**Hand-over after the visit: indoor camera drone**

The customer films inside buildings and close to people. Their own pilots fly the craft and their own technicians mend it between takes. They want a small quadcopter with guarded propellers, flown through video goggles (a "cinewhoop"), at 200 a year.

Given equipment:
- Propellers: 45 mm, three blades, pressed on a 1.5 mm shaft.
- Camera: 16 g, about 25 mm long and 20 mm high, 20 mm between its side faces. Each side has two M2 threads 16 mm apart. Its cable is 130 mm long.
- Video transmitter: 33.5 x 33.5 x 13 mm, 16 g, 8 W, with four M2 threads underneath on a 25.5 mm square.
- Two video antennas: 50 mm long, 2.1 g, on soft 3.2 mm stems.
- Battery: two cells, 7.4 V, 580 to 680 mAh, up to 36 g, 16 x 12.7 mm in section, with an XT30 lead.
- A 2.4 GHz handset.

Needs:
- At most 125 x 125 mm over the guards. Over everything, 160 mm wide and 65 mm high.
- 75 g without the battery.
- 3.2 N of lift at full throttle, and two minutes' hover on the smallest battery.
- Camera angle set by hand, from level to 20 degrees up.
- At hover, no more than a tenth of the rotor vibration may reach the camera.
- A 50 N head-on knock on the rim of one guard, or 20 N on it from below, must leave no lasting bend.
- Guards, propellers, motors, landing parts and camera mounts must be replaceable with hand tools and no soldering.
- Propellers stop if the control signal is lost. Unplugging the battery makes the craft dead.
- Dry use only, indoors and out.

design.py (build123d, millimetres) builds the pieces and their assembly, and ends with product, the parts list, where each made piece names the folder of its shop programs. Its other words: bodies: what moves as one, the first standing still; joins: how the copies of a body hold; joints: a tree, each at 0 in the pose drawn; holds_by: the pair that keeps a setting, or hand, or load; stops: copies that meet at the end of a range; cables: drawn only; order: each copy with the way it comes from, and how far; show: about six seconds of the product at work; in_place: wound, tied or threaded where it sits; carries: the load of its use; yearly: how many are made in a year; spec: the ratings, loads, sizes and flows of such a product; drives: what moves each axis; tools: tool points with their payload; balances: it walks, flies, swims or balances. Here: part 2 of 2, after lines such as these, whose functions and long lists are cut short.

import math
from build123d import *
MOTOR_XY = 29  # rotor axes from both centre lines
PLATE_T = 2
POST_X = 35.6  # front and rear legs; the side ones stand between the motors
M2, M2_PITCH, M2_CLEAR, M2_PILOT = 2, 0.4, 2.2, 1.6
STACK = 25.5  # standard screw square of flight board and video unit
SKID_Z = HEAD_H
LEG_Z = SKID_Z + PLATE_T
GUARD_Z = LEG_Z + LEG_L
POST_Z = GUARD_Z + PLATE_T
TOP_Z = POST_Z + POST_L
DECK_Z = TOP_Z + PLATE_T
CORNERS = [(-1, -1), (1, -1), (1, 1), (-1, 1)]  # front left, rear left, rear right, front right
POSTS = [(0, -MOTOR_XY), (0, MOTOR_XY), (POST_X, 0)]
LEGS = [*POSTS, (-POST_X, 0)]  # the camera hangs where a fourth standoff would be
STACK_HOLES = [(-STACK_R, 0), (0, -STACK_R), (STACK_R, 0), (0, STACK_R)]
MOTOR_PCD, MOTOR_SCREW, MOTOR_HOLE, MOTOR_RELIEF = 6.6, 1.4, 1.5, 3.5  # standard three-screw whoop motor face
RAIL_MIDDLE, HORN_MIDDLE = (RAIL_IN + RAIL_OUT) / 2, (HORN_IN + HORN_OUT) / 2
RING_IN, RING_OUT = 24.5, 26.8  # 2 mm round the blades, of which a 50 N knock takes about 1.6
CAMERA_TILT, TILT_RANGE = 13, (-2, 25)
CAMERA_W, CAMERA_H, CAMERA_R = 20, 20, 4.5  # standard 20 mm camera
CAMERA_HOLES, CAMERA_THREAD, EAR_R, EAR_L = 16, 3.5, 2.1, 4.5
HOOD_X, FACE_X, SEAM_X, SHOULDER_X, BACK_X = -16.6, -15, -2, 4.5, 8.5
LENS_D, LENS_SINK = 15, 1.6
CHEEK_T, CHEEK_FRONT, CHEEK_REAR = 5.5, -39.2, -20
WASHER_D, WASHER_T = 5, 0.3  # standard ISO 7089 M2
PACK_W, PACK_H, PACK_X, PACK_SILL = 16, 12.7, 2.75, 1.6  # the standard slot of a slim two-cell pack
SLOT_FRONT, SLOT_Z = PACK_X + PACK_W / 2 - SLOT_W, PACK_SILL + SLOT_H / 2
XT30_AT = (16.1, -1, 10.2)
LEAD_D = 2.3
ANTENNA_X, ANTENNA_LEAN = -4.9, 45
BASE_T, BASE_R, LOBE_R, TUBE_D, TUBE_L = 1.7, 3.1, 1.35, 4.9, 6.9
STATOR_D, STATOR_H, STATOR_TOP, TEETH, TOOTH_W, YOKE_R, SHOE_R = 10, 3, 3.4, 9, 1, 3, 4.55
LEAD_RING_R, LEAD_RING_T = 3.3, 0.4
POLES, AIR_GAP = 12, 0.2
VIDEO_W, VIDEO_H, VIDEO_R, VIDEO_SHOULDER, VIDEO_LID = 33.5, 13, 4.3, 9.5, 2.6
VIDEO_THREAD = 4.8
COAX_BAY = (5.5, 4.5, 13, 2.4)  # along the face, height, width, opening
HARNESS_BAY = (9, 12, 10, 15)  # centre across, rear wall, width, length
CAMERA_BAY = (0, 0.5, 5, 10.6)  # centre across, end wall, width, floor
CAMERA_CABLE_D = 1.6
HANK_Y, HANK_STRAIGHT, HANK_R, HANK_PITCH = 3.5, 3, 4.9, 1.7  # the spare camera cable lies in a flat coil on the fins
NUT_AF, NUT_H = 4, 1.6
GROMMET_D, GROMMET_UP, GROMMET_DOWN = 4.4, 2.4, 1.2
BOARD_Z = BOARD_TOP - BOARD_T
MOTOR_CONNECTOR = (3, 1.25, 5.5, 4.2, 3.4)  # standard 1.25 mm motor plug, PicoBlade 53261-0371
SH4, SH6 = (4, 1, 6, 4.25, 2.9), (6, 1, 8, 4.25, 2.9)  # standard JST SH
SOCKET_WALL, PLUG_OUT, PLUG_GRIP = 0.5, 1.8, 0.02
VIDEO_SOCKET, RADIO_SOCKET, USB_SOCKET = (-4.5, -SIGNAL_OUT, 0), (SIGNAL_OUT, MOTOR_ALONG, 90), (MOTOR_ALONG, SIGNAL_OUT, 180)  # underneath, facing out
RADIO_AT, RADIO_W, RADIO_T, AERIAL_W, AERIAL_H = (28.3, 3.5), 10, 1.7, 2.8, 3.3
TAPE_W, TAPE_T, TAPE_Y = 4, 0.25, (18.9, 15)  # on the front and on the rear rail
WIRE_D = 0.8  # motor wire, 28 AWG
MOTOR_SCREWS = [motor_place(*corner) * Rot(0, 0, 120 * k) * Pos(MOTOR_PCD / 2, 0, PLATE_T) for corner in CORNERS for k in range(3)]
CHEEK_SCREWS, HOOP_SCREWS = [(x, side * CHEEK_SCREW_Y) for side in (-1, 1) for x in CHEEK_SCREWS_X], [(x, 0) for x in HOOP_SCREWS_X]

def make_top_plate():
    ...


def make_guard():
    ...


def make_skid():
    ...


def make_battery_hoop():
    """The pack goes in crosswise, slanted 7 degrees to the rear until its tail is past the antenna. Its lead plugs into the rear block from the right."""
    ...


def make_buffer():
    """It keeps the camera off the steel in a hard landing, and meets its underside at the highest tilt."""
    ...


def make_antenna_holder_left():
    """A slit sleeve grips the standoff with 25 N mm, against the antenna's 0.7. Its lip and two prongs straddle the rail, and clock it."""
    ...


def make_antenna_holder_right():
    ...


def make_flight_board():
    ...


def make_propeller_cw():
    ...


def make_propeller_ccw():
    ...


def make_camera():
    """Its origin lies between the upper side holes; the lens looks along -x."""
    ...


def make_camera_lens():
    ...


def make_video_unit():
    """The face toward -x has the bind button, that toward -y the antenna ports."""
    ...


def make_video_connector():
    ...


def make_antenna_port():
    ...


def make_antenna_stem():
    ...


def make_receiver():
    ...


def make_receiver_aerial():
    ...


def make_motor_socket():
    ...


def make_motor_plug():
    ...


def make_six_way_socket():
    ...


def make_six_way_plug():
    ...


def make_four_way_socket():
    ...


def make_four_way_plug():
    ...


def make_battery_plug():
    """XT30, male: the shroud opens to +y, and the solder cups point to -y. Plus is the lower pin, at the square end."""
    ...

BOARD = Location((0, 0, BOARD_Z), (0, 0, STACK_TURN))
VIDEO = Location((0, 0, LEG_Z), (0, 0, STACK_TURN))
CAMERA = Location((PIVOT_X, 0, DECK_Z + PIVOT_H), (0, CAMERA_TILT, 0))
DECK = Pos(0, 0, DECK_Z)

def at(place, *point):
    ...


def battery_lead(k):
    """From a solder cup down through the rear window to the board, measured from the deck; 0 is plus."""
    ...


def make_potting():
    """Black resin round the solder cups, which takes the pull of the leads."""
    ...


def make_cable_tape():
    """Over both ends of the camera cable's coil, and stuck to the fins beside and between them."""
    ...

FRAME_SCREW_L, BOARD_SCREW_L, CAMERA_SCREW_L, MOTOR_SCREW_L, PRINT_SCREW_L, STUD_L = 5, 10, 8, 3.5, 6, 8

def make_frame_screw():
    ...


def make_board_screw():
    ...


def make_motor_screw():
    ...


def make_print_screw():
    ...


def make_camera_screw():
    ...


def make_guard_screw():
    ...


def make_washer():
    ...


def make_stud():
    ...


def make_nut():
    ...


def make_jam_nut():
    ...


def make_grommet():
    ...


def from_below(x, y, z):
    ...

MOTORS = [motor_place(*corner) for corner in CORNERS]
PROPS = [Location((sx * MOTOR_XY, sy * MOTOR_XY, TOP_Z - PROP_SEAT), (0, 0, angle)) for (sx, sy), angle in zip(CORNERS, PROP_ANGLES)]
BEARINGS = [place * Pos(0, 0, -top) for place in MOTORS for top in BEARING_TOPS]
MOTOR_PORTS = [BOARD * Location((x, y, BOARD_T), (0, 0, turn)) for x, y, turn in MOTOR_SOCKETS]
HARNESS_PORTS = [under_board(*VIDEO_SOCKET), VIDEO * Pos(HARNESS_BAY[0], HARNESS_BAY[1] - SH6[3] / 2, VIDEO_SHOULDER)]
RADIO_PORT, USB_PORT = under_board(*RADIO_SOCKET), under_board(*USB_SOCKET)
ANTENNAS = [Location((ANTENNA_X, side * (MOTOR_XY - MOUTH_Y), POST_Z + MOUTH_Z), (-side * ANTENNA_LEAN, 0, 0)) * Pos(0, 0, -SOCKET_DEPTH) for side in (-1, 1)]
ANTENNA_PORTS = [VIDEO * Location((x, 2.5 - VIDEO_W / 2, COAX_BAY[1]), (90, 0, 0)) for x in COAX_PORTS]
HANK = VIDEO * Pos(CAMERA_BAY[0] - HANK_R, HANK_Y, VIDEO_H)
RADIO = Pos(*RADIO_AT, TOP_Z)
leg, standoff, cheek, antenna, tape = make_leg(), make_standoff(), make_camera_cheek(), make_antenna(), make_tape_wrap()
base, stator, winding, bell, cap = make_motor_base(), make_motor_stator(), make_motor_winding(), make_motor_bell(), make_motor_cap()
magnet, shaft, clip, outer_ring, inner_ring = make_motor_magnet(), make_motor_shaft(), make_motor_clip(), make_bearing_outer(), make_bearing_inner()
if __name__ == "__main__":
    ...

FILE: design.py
    prop_cw, prop_ccw, antenna_port, stem = make_propeller_cw(), make_propeller_ccw(), make_antenna_port(), make_antenna_stem()
    motor_socket, motor_plug, socket_6, plug_6, socket_4 = make_motor_socket(), make_motor_plug(), make_six_way_socket(), make_six_way_plug(), make_four_way_socket()
    frame_screw, board_screw, motor_screw, print_screw = make_frame_screw(), make_board_screw(), make_motor_screw(), make_print_screw()
    camera_screw, stud, nut, jam_nut, washer, grommet = make_camera_screw(), make_stud(), make_nut(), make_jam_nut(), make_washer(), make_grommet()
    assembly = Compound(children=[
        Pos(0, 0, TOP_Z) * make_top_plate(),  # Top plate-1
        Pos(0, 0, GUARD_Z) * make_guard(),  # Guard-1
        Pos(0, 0, SKID_Z) * make_skid(),  # Skid-1
        *[Pos(x, y, LEG_Z) * leg for x, y in LEGS],  # Leg
        *[Pos(x, y, POST_Z) * standoff for x, y in POSTS],  # Standoff
        *[Pos(0, side * (CAMERA_W + CHEEK_T) / 2, DECK_Z) * cheek for side in (-1, 1)],  # Camera cheek
        DECK * make_battery_hoop(),  # Battery hoop-1
        Pos(0, -MOTOR_XY, POST_Z) * make_antenna_holder_left(),  # Antenna holder left-1
        Pos(0, MOTOR_XY, POST_Z) * make_antenna_holder_right(),  # Antenna holder right-1
        BOARD * make_flight_board(),  # Flight board-1
        *[place * base for place in MOTORS],  # Motor base
        *[place * stator for place in MOTORS],  # Motor stator
        *[place * winding for place in MOTORS],  # Motor winding
        *[place * outer_ring for place in BEARINGS],  # Motor bearing outer ring
        *[place * inner_ring for place in BEARINGS],  # Motor bearing inner ring
        *[place * bell for place in MOTORS],  # Motor bell
        *[place * cap for place in MOTORS],  # Motor cap
        *[place * Rot(0, 0, k * 360 / POLES) * magnet for place in MOTORS for k in range(POLES)],  # Motor magnet
        *[place * shaft for place in MOTORS],  # Motor shaft
        *[place * clip for place in MOTORS],  # Motor clip
        *[place * prop_cw for place in PROPS[0::2]],  # Propeller CW
        *[place * prop_ccw for place in PROPS[1::2]],  # Propeller CCW
        CAMERA * make_camera(),  # Camera-1
        CAMERA * Pos(FACE_X + LENS_SINK, 0, -CAMERA_HOLES / 2) * make_camera_lens(),  # Camera lens-1
        VIDEO * make_video_unit(),  # Video unit-1
        VIDEO * Pos(1.5 - VIDEO_W / 2, 0, VIDEO_SHOULDER + 0.8) * make_video_connector(),  # Video unit connector-1
        *[place * antenna_port for place in ANTENNA_PORTS],  # Antenna port
        *[place * antenna for place in ANTENNAS],  # Antenna
        *[place * stem for place in ANTENNAS],  # Antenna stem
        RADIO * make_receiver(),  # Receiver-1
        RADIO * Pos(AERIAL_W / 2 + 0.2 - RADIO_W / 2, -2, -RADIO_T) * make_receiver_aerial(),  # Receiver aerial-1
        DECK * Pos(XT30_AT) * make_battery_plug(),  # Battery plug-1
        DECK * make_potting(),  # Potting-1
        *[place * motor_socket for place in MOTOR_PORTS],  # Motor socket
        *[place * motor_plug for place in MOTOR_PORTS],  # Motor plug
        HARNESS_PORTS[0] * socket_6,  # Harness socket-1
        HARNESS_PORTS[1] * socket_6,  # Video unit socket-1
        *[place * plug_6 for place in HARNESS_PORTS],  # Harness plug
        *[place * socket_4 for place in (RADIO_PORT, USB_PORT)],  # Signal socket
        RADIO_PORT * make_four_way_plug(),  # Receiver plug-1
        *[Pos(sx * RAIL_MIDDLE, sy * TAPE_Y[sx > 0], TOP_Z) * tape for sx, sy in CORNERS],  # Tape wrap
        HANK * make_cable_tape(),  # Cable tape-1
        *[from_below(x, y, SKID_Z) * frame_screw for x, y in LEGS + STACK_HOLES],  # Frame screw
        *[Pos(x, y, DECK_Z) * frame_screw for x, y in POSTS],  # Frame screw
        *[Pos(x, y, GUARD_Z + (PLATE_T + STUD_L) / 2) * stud for x, y in POSTS],  # Stud
        Pos(-POST_X, 0, POST_Z) * make_guard_screw(),  # Guard screw-1
        Pos(-POST_X, 0, POST_Z) * make_buffer(),  # Buffer-1
        *[Pos(x, y, DECK_Z) * board_screw for x, y in STACK_HOLES],  # Board screw
        *[Pos(x, y, TOP_Z - NUT_H) * jam_nut for x, y in STACK_HOLES],  # Jam nut
        *[Pos(x, y, BOARD_Z - GROMMET_DOWN - NUT_H) * nut for x, y in STACK_HOLES],  # Nut
        *[Pos(x, y, BOARD_Z) * grommet for x, y in STACK_HOLES],  # Grommet
        *[place * motor_screw for place in MOTOR_SCREWS],  # Motor screw
        *[from_below(x, y, TOP_Z) * washer for x, y in CHEEK_SCREWS],  # Washer
        *[from_below(x, y, TOP_Z - WASHER_T) * print_screw for x, y in CHEEK_SCREWS],  # Print screw
        *[from_below(x, y, TOP_Z) * print_screw for x, y in HOOP_SCREWS],  # Print screw
        *[CAMERA * Location((0, side * (CAMERA_W / 2 + CHEEK_T), 0), (-90 * side, 0, 0)) * camera_screw for side in (-1, 1)],  # Camera screw
    ])


# ======== Wiring
RED, BLACK, WHITE, GREY, BROWN, YELLOW = (f"#{code} rubber" for code in ("d8321e", "202020", "eeeeee", "909090", "6b4226", "f0d814"))


def way(place, *direction):
    return at(place, *direction) - place.position


def cable(diameter, colour, points, first, last, start_on="frame"):
    """A lead through points, with the directions in which it starts and ends."""
    points = [Vector(point) for point in points]
    between = [(b - a).normalized() + (c - b).normalized() for a, b, c in zip(points, points[1:], points[2:])]
    bodies = [start_on] + ["frame"] * (len(points) - 1)
    return {"d": diameter, "finish": colour,
            "through": [[body, [round(v, 2) for v in point], [round(v, 3) for v in Vector(heading).normalized()]]
                        for body, point, heading in zip(bodies, points, [first, *between, last])]}


def pin(port, connector, k):
    """Where wire k leaves the back of a plug."""
    ways, pitch, _, depth, height = connector
    return at(port, (k - (ways - 1) / 2) * pitch, -depth / 2 - PLUG_OUT, height / 2)


def motor_wires(sx, sy, port):
    """Along the front or rear rail under the tape, round a loop, and back under the arm to the plug."""
    tape, rail_z, wires = TAPE_Y[sx > 0], TOP_Z - WIRE_D / 2 - 0.1, []
    for k in (-1, 0, 1):
        gap, radius, turn_y = 0.85 * k, 3.2 + 0.85 * k, tape - TAPE_W / 2 - 0.6
        start = math.radians(238 + 13 * k)
        points = [(MOTOR_XY + LEAD_RING_R * math.cos(start), MOTOR_XY + LEAD_RING_R * math.sin(start), TOP_Z - BASE_T - 0.5),
                  *([(RAIL_MIDDLE - 1.2 + gap, 21.5, rail_z - 0.9)] if sx > 0 else []),
                  (RAIL_MIDDLE + gap, tape + TAPE_W / 2, rail_z), (RAIL_MIDDLE + gap, tape - TAPE_W / 2, rail_z),
                  (RAIL_MIDDLE - 3.2, turn_y - radius, rail_z - 2), (RAIL_MIDDLE - 3.2 - radius * 0.9, turn_y - radius * 0.4, rail_z - 2.4),
                  (19.5 - gap / 2, 19 - gap, rail_z - 2.4), (14, 21 - gap, rail_z - 2)]
        wires.append(cable(WIRE_D, BLACK, [*[(sx * x, sy * y, z) for x, y, z in points], pin(port, MOTOR_CONNECTOR, 1 + k * sx * sy)],
                           (0, -sy, 0.2), way(port, 0, 1, 0)))
    return wires


def harness_wire(k, colour):
    """Wire k joins pin k + 1 of both plugs. It bows out under the board's edge, so that the plug can be pulled from the side."""
    start, end = pin(HARNESS_PORTS[0], SH6, k), pin(HARNESS_PORTS[1], SH6, k)
    across, radius = k - 2.5, 1.8 + 0.62 * k
    first_x, last_x, back_y = VIDEO_SOCKET[0] - across, HARNESS_BAY[0] + across, VIDEO_SOCKET[1] - SH6[3] / 2 - PLUG_OUT
    lane_x = last_x - 1.8  # inside the rear grommet
    points = [start, at(BOARD, first_x + radius, back_y - radius, -1.7), at(BOARD, lane_x - radius, back_y - radius, -2.1),
              at(BOARD, lane_x, back_y, -2.3), at(BOARD, lane_x, -12, -2.6), at(BOARD, last_x, -3, -3.9), end]
    return cable(0.6, colour, points, way(HARNESS_PORTS[0], 0, -1, 0), way(VIDEO, 0, 1, -0.2))


def radio_wire(k, colour):
    """Wire k goes to pin k + 1: supply, ground, and the two serial lines."""
    lane = SH4[0] - 1 - k
    start = at(RADIO, 3.5 - 0.9 * lane, -3.5 + 0.9 * lane, -RADIO_T)
    points = [start, (28.5 - 0.7 * lane, -1.5 + 0.3 * lane, TOP_Z - 6.2 - 0.3 * lane), (24 + 0.4 * lane, 4 + 0.6 * lane, TOP_Z - 7.5),
              (19 + 0.6 * lane, 12 + 0.6 * lane, TOP_Z - 7), (13.3, 17.6 + 0.9 * lane, TOP_Z - 6.5), pin(RADIO_PORT, SH4, k)]
    return cable(0.6, colour, points, (0, -0.2, -1), way(RADIO_PORT, 0, 1, 0))


def coax(k):
    """From an antenna's stem over the fins, and down the rear corner of the video unit to its port."""
    over, port = VIDEO_H + 0.7, ANTENNA_PORTS[k]
    inward = [[(ANTENNA_X, -27.5, POST_Z + 1.7), (-3.5, -21, POST_Z + 2.4), at(VIDEO, -8, -11.2, over), at(VIDEO, 2, -11.5, over)],
              [(ANTENNA_X, 27.5, POST_Z + 1.7), (-3.5, 22, POST_Z + 2), at(VIDEO, 8, 14.5, over), at(VIDEO, 5.1, 7, over),
               at(VIDEO, 5.1, -3, over), at(VIDEO, 7.5, -10, over)]][k]
    down = [at(VIDEO, 8.5 + 1.8 * k, -16.3, over - 0.8), at(VIDEO, 11.3 + 1.9 * k, -17.7 + 0.3 * k, 8.5),
            at(VIDEO, 8.5 + 3.5 * k, -17.5 - 0.4 * k, COAX_BAY[1] + 0.6 - 0.2 * k)]
    return cable(1.1, BLACK, [ANTENNAS[k].position, *inward, *down, at(port, 2, 0, 1)], way(ANTENNAS[k], 0, 0, -1), way(VIDEO, -1, 0.9 + 0.6 * k, 0))


def camera_cable():
    """130 mm long: a bow that is still slack at the highest tilt, and the rest in two flat turns under the tape."""
    bay_x, bay_y, _, floor = CAMERA_BAY
    lift, coil = CAMERA_CABLE_D / 2 + 0.02, []
    for half in range(5):
        radius, rear = HANK_R + half * HANK_PITCH / 2, half % 2
        for angle in range(0, 181 if half < 4 else 91, 45):
            turn = math.radians(180 * rear + angle)
            coil.append(at(HANK, rear * HANK_PITCH / 2 + radius * math.cos(turn), radius * math.sin(turn) - rear * HANK_STRAIGHT, lift))
    points = [at(CAMERA, BACK_X, 3, -13.5), (-24.5, 8.7, 19.8), (-21.2, 9.3, 18.4), (-16, 4.4, 17.2), at(VIDEO, -7, 12.7, VIDEO_H + lift), *coil[:0:-1],
              at(VIDEO, bay_x, HANK_Y, floor + 2), at(VIDEO, bay_x, bay_y, floor + 1)]
    return cable(CAMERA_CABLE_D, BLACK, points, way(CAMERA, 0.6, 1, 0), way(VIDEO, 0, -1, 0), "camera")


def battery_cable(k, colour):
    lead = battery_lead(k)
    return cable(LEAD_D, colour, [DECK.position + lead @ (n / 6) for n in range(7)], lead % 0, lead % 1)


def copies(name, *numbers):
    return [f"{name}-{n}" for n in numbers]


def span(name, first, last):
    return copies(name, *range(first, last + 1))


def rotor(n):
    return [*[f"Motor {part}-{n}" for part in ("bell", "cap", "shaft", "clip")], *span("Motor bearing inner ring", 2 * n - 1, 2 * n),
            *span("Motor magnet", POLES * (n - 1) + 1, POLES * n)]


def whole_motor(n):
    return [*[f"Motor {part}-{n}" for part in ("base", "stator", "winding")], *span("Motor bearing outer ring", 2 * n - 1, 2 * n), *rotor(n)]


def thread(male, diameter, pitch, start, end):
    return {"male": male, "d": diameter, "pitch": pitch, "from": list(start), "to": list(end)}


def shank(length, diameter=M2, pitch=M2_PITCH):
    return thread(True, diameter, pitch, (0, 0, 0), (0, 0, -length))


def bought(name, material, finish, grams, *threads):
    return {"bought": name, "material": material, "finish": finish, "grams": grams, **({"threads": list(threads)} if threads else {})}


def put(names, direction, travel):
    return {"put": names, "from": [round(v, 4) for v in direction], "travel": travel}


ROTORS = ["front left rotor", "rear left rotor", "rear right rotor", "front right rotor"]
PROPELLERS = ["Propeller CW-1", "Propeller CCW-1", "Propeller CW-2", "Propeller CCW-2"]
SPINS = (-1, 1, -1, 1)
ABOVE, BELOW = (0, 0, 1), (0, 0, -1)
MOTOR = "brushless outrunner motor 1003, 14800 KV, 7.4 V, 7 A peak, shaft 1.5"
AIR_UNIT = "digital video transmitter 33.5 x 33.5 x 13, 7.4 to 26.4 V, 8 W"
CAMERA_UNIT = "FPV camera, 1/1.3 inch sensor, 20 mm wide, with cable"
AERIAL = "5.8 GHz video antenna with coaxial lead and U.FL plug"
RECEIVER = "2.4 GHz radio receiver 10 x 10 with ceramic aerial and adhesive pad, 5 V 0.3 W"
LOCKED = "with thread-locking patch"
PACK_KG, THRUST = 0.036, 0.8  # the heaviest pack; newtons from one rotor at 7 A
WALL_KNOCK, FLOOR_KNOCK = 50, 20  # newtons on the rim of one ring, edgewise and from below
TORQUE_PER_AMP = 60 / (2 * math.pi * 14800)  # N m
# The skid only carries the video unit between the legs, for which the lighter laminate is enough
PLATE = {"material": "aluminium 7075-T6", "finish": "#2e2e2e anodised"}
LAMINATE = {"material": "phenolic laminate", "finish": "#2e2e2e plastic"}
SOFT = {"material": "TPU", "finish": "#262626 plastic"}
PRINTED = {"material": "PA12", "finish": "#262626 plastic"}

product = {
    "name": "FPV cinewhoop quadcopter, 45 mm pusher",
    "yearly": 200,
    "pieces": {
        "Top plate": {"folder": "top_plate", **PLATE},
        "Guard": {"folder": "guard", **PLATE},
        "Skid": {"folder": "skid", **LAMINATE},
        "Leg": {"folder": "leg", "material": "aluminium 6061-T6", "finish": "aluminium"},
        "Standoff": {"folder": "standoff", "material": "aluminium 6061-T6", "finish": "aluminium"},
        "Camera cheek": {"folder": "camera_cheek", **SOFT},
        "Battery hoop": {"folder": "battery_hoop", **SOFT},
        "Antenna holder left": {"folder": "antenna_holder_left", **PRINTED},
        "Antenna holder right": {"folder": "antenna_holder_right", **PRINTED},
        "Flight board": {"folder": "flight_board", "material": "FR4", "finish": "black plastic"},
        "Motor base": bought(MOTOR, "aluminium 7075", "#5a2fc8 paint", 0.25, *[
            thread(False, MOTOR_SCREW, 0.3, (place.position.X, place.position.Y, 0), (place.position.X, place.position.Y, -BASE_T))
            for place in PolarLocations(MOTOR_PCD / 2, 3).local_locations]),
        "Motor stator": bought(MOTOR, "silicon steel, epoxy coated", "#3d4a2c paint", 0.8),
        "Motor winding": bought(MOTOR, "copper", "copper", 0.5),
        "Motor bearing outer ring": bought(MOTOR, "bearing steel 100Cr6", "steel", 0.08),
        "Motor bearing inner ring": bought(MOTOR, "bearing steel 100Cr6", "steel", 0.04),
        "Motor bell": bought(MOTOR, "steel", "#f2a70c paint", 0.55),
        "Motor cap": bought(MOTOR, "aluminium 7075", "#5a2fc8 paint", 0.2),
        "Motor magnet": bought(MOTOR, "neodymium", "nickel", 0.06),
        "Motor shaft": bought(MOTOR, "stainless steel 420", "steel", 0.19),
        "Motor clip": bought(MOTOR, "spring steel", "blackened steel", 0.006),
        "Propeller CW": bought("three-blade propeller 45 mm, 1.5 mm bore, clockwise", "PC", "#9a9a98 clear", 0.3),
        "Propeller CCW": bought("three-blade propeller 45 mm, 1.5 mm bore, anticlockwise", "PC", "#9a9a98 clear", 0.3),
        "Camera": bought(CAMERA_UNIT, "aluminium and plastic", "#3a3a3a paint", 15, *[
            thread(False, M2, M2_PITCH, (0, side * CAMERA_W / 2, z), (0, side * (CAMERA_W / 2 - CAMERA_THREAD), z)) for side in (-1, 1) for z in (0, -CAMERA_HOLES)]),
        "Camera lens": bought(CAMERA_UNIT, "glass", "#101820 plastic", 1),
        "Video unit": bought(AIR_UNIT, "aluminium", "#303030 paint", 15.7, *[
            thread(False, M2, M2_PITCH, (sx * STACK / 2, sy * STACK / 2, 0), (sx * STACK / 2, sy * STACK / 2, VIDEO_THREAD)) for sx, sy in CORNERS]),
        "Video unit connector": bought(AIR_UNIT, "PA6", "white plastic", 0.05),
        "Video unit socket": bought(AIR_UNIT, "PA6", "#efe3b8 plastic", 0.1),
        "Antenna port": bought(AIR_UNIT, "brass", "gold", 0.03),  # drawn in one with the lead's plug
        "Antenna": bought(AERIAL, "ABS", "#424242 plastic", 1.6),
        "Antenna stem": bought(AERIAL, "TPE", "#424242 plastic", 0.5),  # a soft sheath over the coaxial lead, drawn solid
        "Receiver": bought(RECEIVER, "FR4", "black plastic", 0.4),
        "Receiver aerial": bought(RECEIVER, "ceramic", "#dcc8b4 plastic", 0.1),
        "Battery plug": bought("XT30 plug, male, 15 A, 30 A peak", "PA6 and brass", "black plastic", 0.9),
        "Potting": bought("black polyurethane potting compound", "polyurethane resin", "black plastic", 0.3),
        "Motor socket": bought("motor socket, 3 ways, 1.25 mm, surface mount", "PA6", "#efe3b8 plastic", 0.07),
        "Motor plug": bought("motor plug, 3 ways, 1.25 mm", "PA6", "white plastic", 0.05),
        "Harness socket": bought("JST SH socket, 6 ways", "PA6", "#efe3b8 plastic", 0.1),
        "Harness plug": bought("JST SH plug, 6 ways", "PA6", "white plastic", 0.06),
        "Signal socket": bought("JST SH socket, 4 ways", "PA6", "#efe3b8 plastic", 0.08),
        "Receiver plug": bought("JST SH plug, 4 ways", "PA6", "white plastic", 0.05),
        "Buffer": bought("push-on polyethylene cap for an M2 socket head", "LDPE", "black plastic", 0.04),
        "Cable tape": bought("adhesive polyimide tape, 3 mm", "polyimide", "#202020 plastic", 0.01),
        "Tape wrap": bought("adhesive cloth tape, 4 mm", "fabric", "#2a2a2a fabric", 0.02),
        "Frame screw": bought(f"button head socket screw M2x5, {LOCKED}", "steel", "blackened steel", 0.17, shank(FRAME_SCREW_L)),
        "Board screw": bought("button head socket screw M2x10", "steel", "blackened steel", 0.27, shank(BOARD_SCREW_L)),
        "Motor screw": bought(f"cross recess pan head screw M1.4x3.5, {LOCKED}", "steel", "nickel", 0.06, shank(MOTOR_SCREW_L, MOTOR_SCREW, 0.3)),
        "Print screw": bought("thread-forming wafer head screw 2x6", "steel", "nickel", 0.17, shank(PRINT_SCREW_L, M2, -0.6)),
        "Camera screw": bought(f"button head socket screw M2x8, {LOCKED}", "steel", "blackened steel", 0.23, shank(CAMERA_SCREW_L)),
        "Stud": bought(f"socket set screw M2x8, {LOCKED}", "steel", "blackened steel", 0.17, shank(STUD_L)),
        "Guard screw": bought(f"socket cap screw M2x5, {LOCKED}", "steel", "blackened steel", 0.26, shank(FRAME_SCREW_L)),
        "Washer": {"bought": "ISO7089 M2", "finish": "nickel"},
        # Drawn tight with thread lock, it makes a fixed stud of the board screw: the nylon nut comes off without the head being held.
        "Jam nut": bought(f"aluminium hexagon nut M2, {LOCKED}", "aluminium 7075", "black paint", 0.05, thread(False, M2, M2_PITCH, (0, 0, 0), (0, 0, NUT_H))),
        "Nut": bought("nylon hexagon nut M2", "PA6", "black plastic", 0.02, thread(False, M2, M2_PITCH, (0, 0, 0), (0, 0, NUT_H))),
        "Grommet": bought("silicone damping grommet M2 for a 3 mm hole", "silicone", "#8c8c90 rubber", 0.05),
    },
    "bodies": {"frame": ["Top plate-1"], "camera": ["Camera-1", "Camera lens-1", "Camera screw-1", "Camera screw-2"],
               **{name: [*rotor(n), PROPELLERS[n - 1]] for n, name in enumerate(ROTORS, 1)}},
    "joins": [*[[prop, f"Motor shaft-{n}", "press"] for n, prop in enumerate(PROPELLERS, 1)],
              ["Antenna stem-1", "Antenna holder left-1", "press"], ["Antenna stem-2", "Antenna holder right-1", "press"],
              ["Antenna holder left-1", "Standoff-1", "press"], ["Antenna holder right-1", "Standoff-2", "press"], ["Buffer-1", "Guard screw-1", "press"],
              ["Potting-1", "Battery hoop-1", "glue"], ["Potting-1", "Battery plug-1", "glue"],
              # self-adhesive backing
              ["Receiver-1", "Top plate-1", "glue"], ["Cable tape-1", "Video unit-1", "glue"],
              *[[name, "Top plate-1", "glue"] for name in span("Tape wrap", 1, 4)],
              *[[name, "Flight board-1", "solder"] for name in (*span("Motor socket", 1, 4), "Harness socket-1", "Signal socket-1", "Signal socket-2")],
              # the plugs hold by their contacts and a friction detent
              *[[f"Motor plug-{n}", f"Motor socket-{n}", "press"] for n in range(1, 5)],
              ["Harness plug-1", "Harness socket-1", "press"], ["Harness plug-2", "Video unit socket-1", "press"], ["Receiver plug-1", "Signal socket-1", "press"]],
    "joints": [*[{"name": name, "type": "hinge", "on": "frame", "moves": name, "at": [sx * MOTOR_XY, sy * MOTOR_XY, TOP_Z - STATOR_TOP], "axis": [0, 0, spin]}
                 for name, (sx, sy), spin in zip(ROTORS, CORNERS, SPINS)],
               {"name": "camera tilt", "type": "hinge", "on": "frame", "moves": "camera", "at": list(CAMERA.position), "axis": [0, 1, 0],
                "range": [limit - CAMERA_TILT for limit in TILT_RANGE], "holds_by": ["Camera cheek-1", "Camera-1"]}],
    "stops": [{"joint": "camera tilt", "at": limit - CAMERA_TILT, "between": ["Camera-1", stop]} for limit, stop in zip(TILT_RANGE, ("Top plate-1", "Buffer-1"))],
    # 4 A steady in the propeller's air, and 7 A peak, at which the propeller runs at 50,000 rpm. It hovers at 30,000 rpm on 2.7 A.
    "drives": [{"joint": name, "by": [f"Motor stator-{n}", f"Motor bell-{n}"], "rated": round(4 * TORQUE_PER_AMP, 4), "peak": round(7 * TORQUE_PER_AMP, 4),
                "speed": 50000 * 6, "brake": False} for n, name in enumerate(ROTORS, 1)],
    "tools": [{"on": "Battery hoop-1", "at": [PACK_X, 0, DECK_Z + SLOT_Z], "payload_kg": PACK_KG}],  # the load is the pack, which is sold apart
    "balances": True,
    # Pack, 7.4 V (6 to 8.4), under 30 A at peak: XT30 plug, red and black 18 AWG leads, shunt, four three-phase bridges of 12 A.
    # There is no fuse: the processor caps the throttle, reads the current, and warns of a low pack.
    # Each motor, 7 A peak: its own bridge, by three wires and a keyed plug. Rotor position comes from back-EMF; there is no encoder or brake.
    # As is usual on such craft, the 1.25 mm motor plugs run above their steady rating, cooled by the propellers.
    # 9 V, 1 A, from the board's boost converter: video unit, by the six-wire harness. The video unit feeds the camera by the camera's cable,
    # and each antenna by a coaxial lead.
    # 5 V, 1 A, from the board's buck converter or from USB, each behind its own diode, so that USB can't feed the pack rail: receiver, by the four-wire lead.
    # 3.3 V, 0.5 A, from a linear regulator on that rail: flight processor and inertial sensor.
    # 3.3 V, 0.5 A, from a second one on the buck converter alone: the four bridges' processors, which stay off without the pack.
    # Stop: the handset's arming switch, or loss of its signal, turns all bridges off; pulling the pack's plug isolates the craft.
    "cables": [battery_cable(0, RED), battery_cable(1, BLACK),
               *[wire for corner, port in zip(CORNERS, MOTOR_PORTS) for wire in motor_wires(*corner, port)],
               *[harness_wire(k, colour) for k, colour in enumerate((RED, BLACK, WHITE, GREY, BROWN, YELLOW))],
               *[radio_wire(k, colour) for k, colour in enumerate((RED, BLACK, WHITE, YELLOW))],
               coax(0), coax(1), camera_cable()],

    "order": [
        {"put": ["Skid-1"]},
        {"group": "video", "steps": [{"put": ["Video unit-1", "Video unit connector-1", "Video unit socket-1", "Antenna port-1", "Antenna port-2"]},
                                     {"put": ["Harness plug-2"], "path": [[round(v, 2) for v in way(VIDEO, 0, -4, 0)], [0, 0, 10]]},
                                     put(["Cable tape-1"], ABOVE, 5)]},
        put(["@video"], ABOVE, 20), put(span("Leg", 1, 4), ABOVE, 15), put(span("Frame screw", 1, 8), BELOW, 10),
        put(span("Stud", 1, 3), ABOVE, 12), put(["Guard-1"], ABOVE, 12), put(["Guard screw-1"], ABOVE, 10), put(["Buffer-1"], ABOVE, 5),
        put(span("Standoff", 1, 3), ABOVE, 12),
        put(["Antenna holder left-1", "Antenna holder right-1"], ABOVE, 15),
        *[put([f"Antenna-{n}", f"Antenna stem-{n}"], way(place, 0, 0, 1), 12) for n, place in enumerate(ANTENNAS, 1)],
        {"group": "deck", "steps": [
            {"put": ["Top plate-1"]}, put(span("Board screw", 1, 4), ABOVE, 12), put(span("Jam nut", 1, 4), BELOW, 10),
            {"group": "hoop", "steps": [{"put": ["Battery hoop-1"]}, put(["Battery plug-1"], (0, 1, 0), 12), {"put": ["Potting-1"], "in_place": "poured"}]},
            put(["@hoop"], ABOVE, 10), put(span("Camera cheek", 1, 2), ABOVE, 10), put(span("Washer", 1, 4), BELOW, 5), put(span("Print screw", 1, 6), BELOW, 10),
            *[put(whole_motor(n), BELOW, 15) for n in range(1, 5)], put(span("Motor screw", 1, 12), ABOVE, 8),
            {"put": span("Tape wrap", 1, 4), "in_place": "wound"}, put(["Receiver-1", "Receiver aerial-1"], BELOW, 10),
            {"group": "board", "steps": [
                {"put": ["Flight board-1"]}, put(span("Motor socket", 1, 4), ABOVE, 6), put(["Harness socket-1", *span("Signal socket", 1, 2)], BELOW, 6),
                put(span("Grommet", 1, 4), ABOVE, 8),
                *[put([f"Motor plug-{n}"], way(port, 0, -1, 0), 6) for n, port in enumerate(MOTOR_PORTS, 1)],
                put(["Receiver plug-1"], way(RADIO_PORT, 0, -1, 0), 6)]},
            put(["@board"], BELOW, 15), put(span("Nut", 1, 4), BELOW, 8)]},
        put(["@deck"], ABOVE, 30), put(span("Frame screw", 9, 11), ABOVE, 10),
        put(["Harness plug-1"], way(HARNESS_PORTS[0], 0, -1, 0), 4),  # reached from below through the rear left ring, before the propeller goes on
        # the camera comes with the video unit, and has lain beside it on its cable until now
        put(["Camera-1", "Camera lens-1"], (-0.6, 0, 0.8), 30), put(["Camera screw-1"], (0, -1, 0), 12), put(["Camera screw-2"], (0, 1, 0), 12),
        put(PROPELLERS, BELOW, 12)],
    "show": [{"move": {"camera tilt": -13}, "seconds": 0.7}, {"move": {"camera tilt": 12}, "seconds": 1}, {"move": {"camera tilt": 0}, "seconds": 0.5},
             {"move": {name: 360 for name in ROTORS}, "seconds": 1}, {"move": {name: 3600 for name in ROTORS}, "seconds": 3, "steady": True}],
    "carries": [{"on": ["Battery hoop-1"], "newtons": round(3 * 9.81 * PACK_KG, 1)}],  # the pack at full climb
    "spec": {"grams": 75, "volts": 7.4, "size": [2 * (MOTOR_XY + RING_OUT), None, None],
             "loads": [*[{"on": f"Motor base-{n}", "newtons": THRUST, "way": list(ABOVE), "at": list(place.position)} for n, place in enumerate(MOTORS, 1)],
                       {"on": "Guard-1", "newtons": WALL_KNOCK, "way": [1, 0, 0], "at": [-MOTOR_XY - RING_OUT, -MOTOR_XY, GUARD_Z + PLATE_T / 2]},
                       {"on": "Guard-1", "newtons": FLOOR_KNOCK, "way": list(ABOVE), "at": [-MOTOR_XY - RING_IN - 1, -MOTOR_XY, GUARD_Z]}]},
}
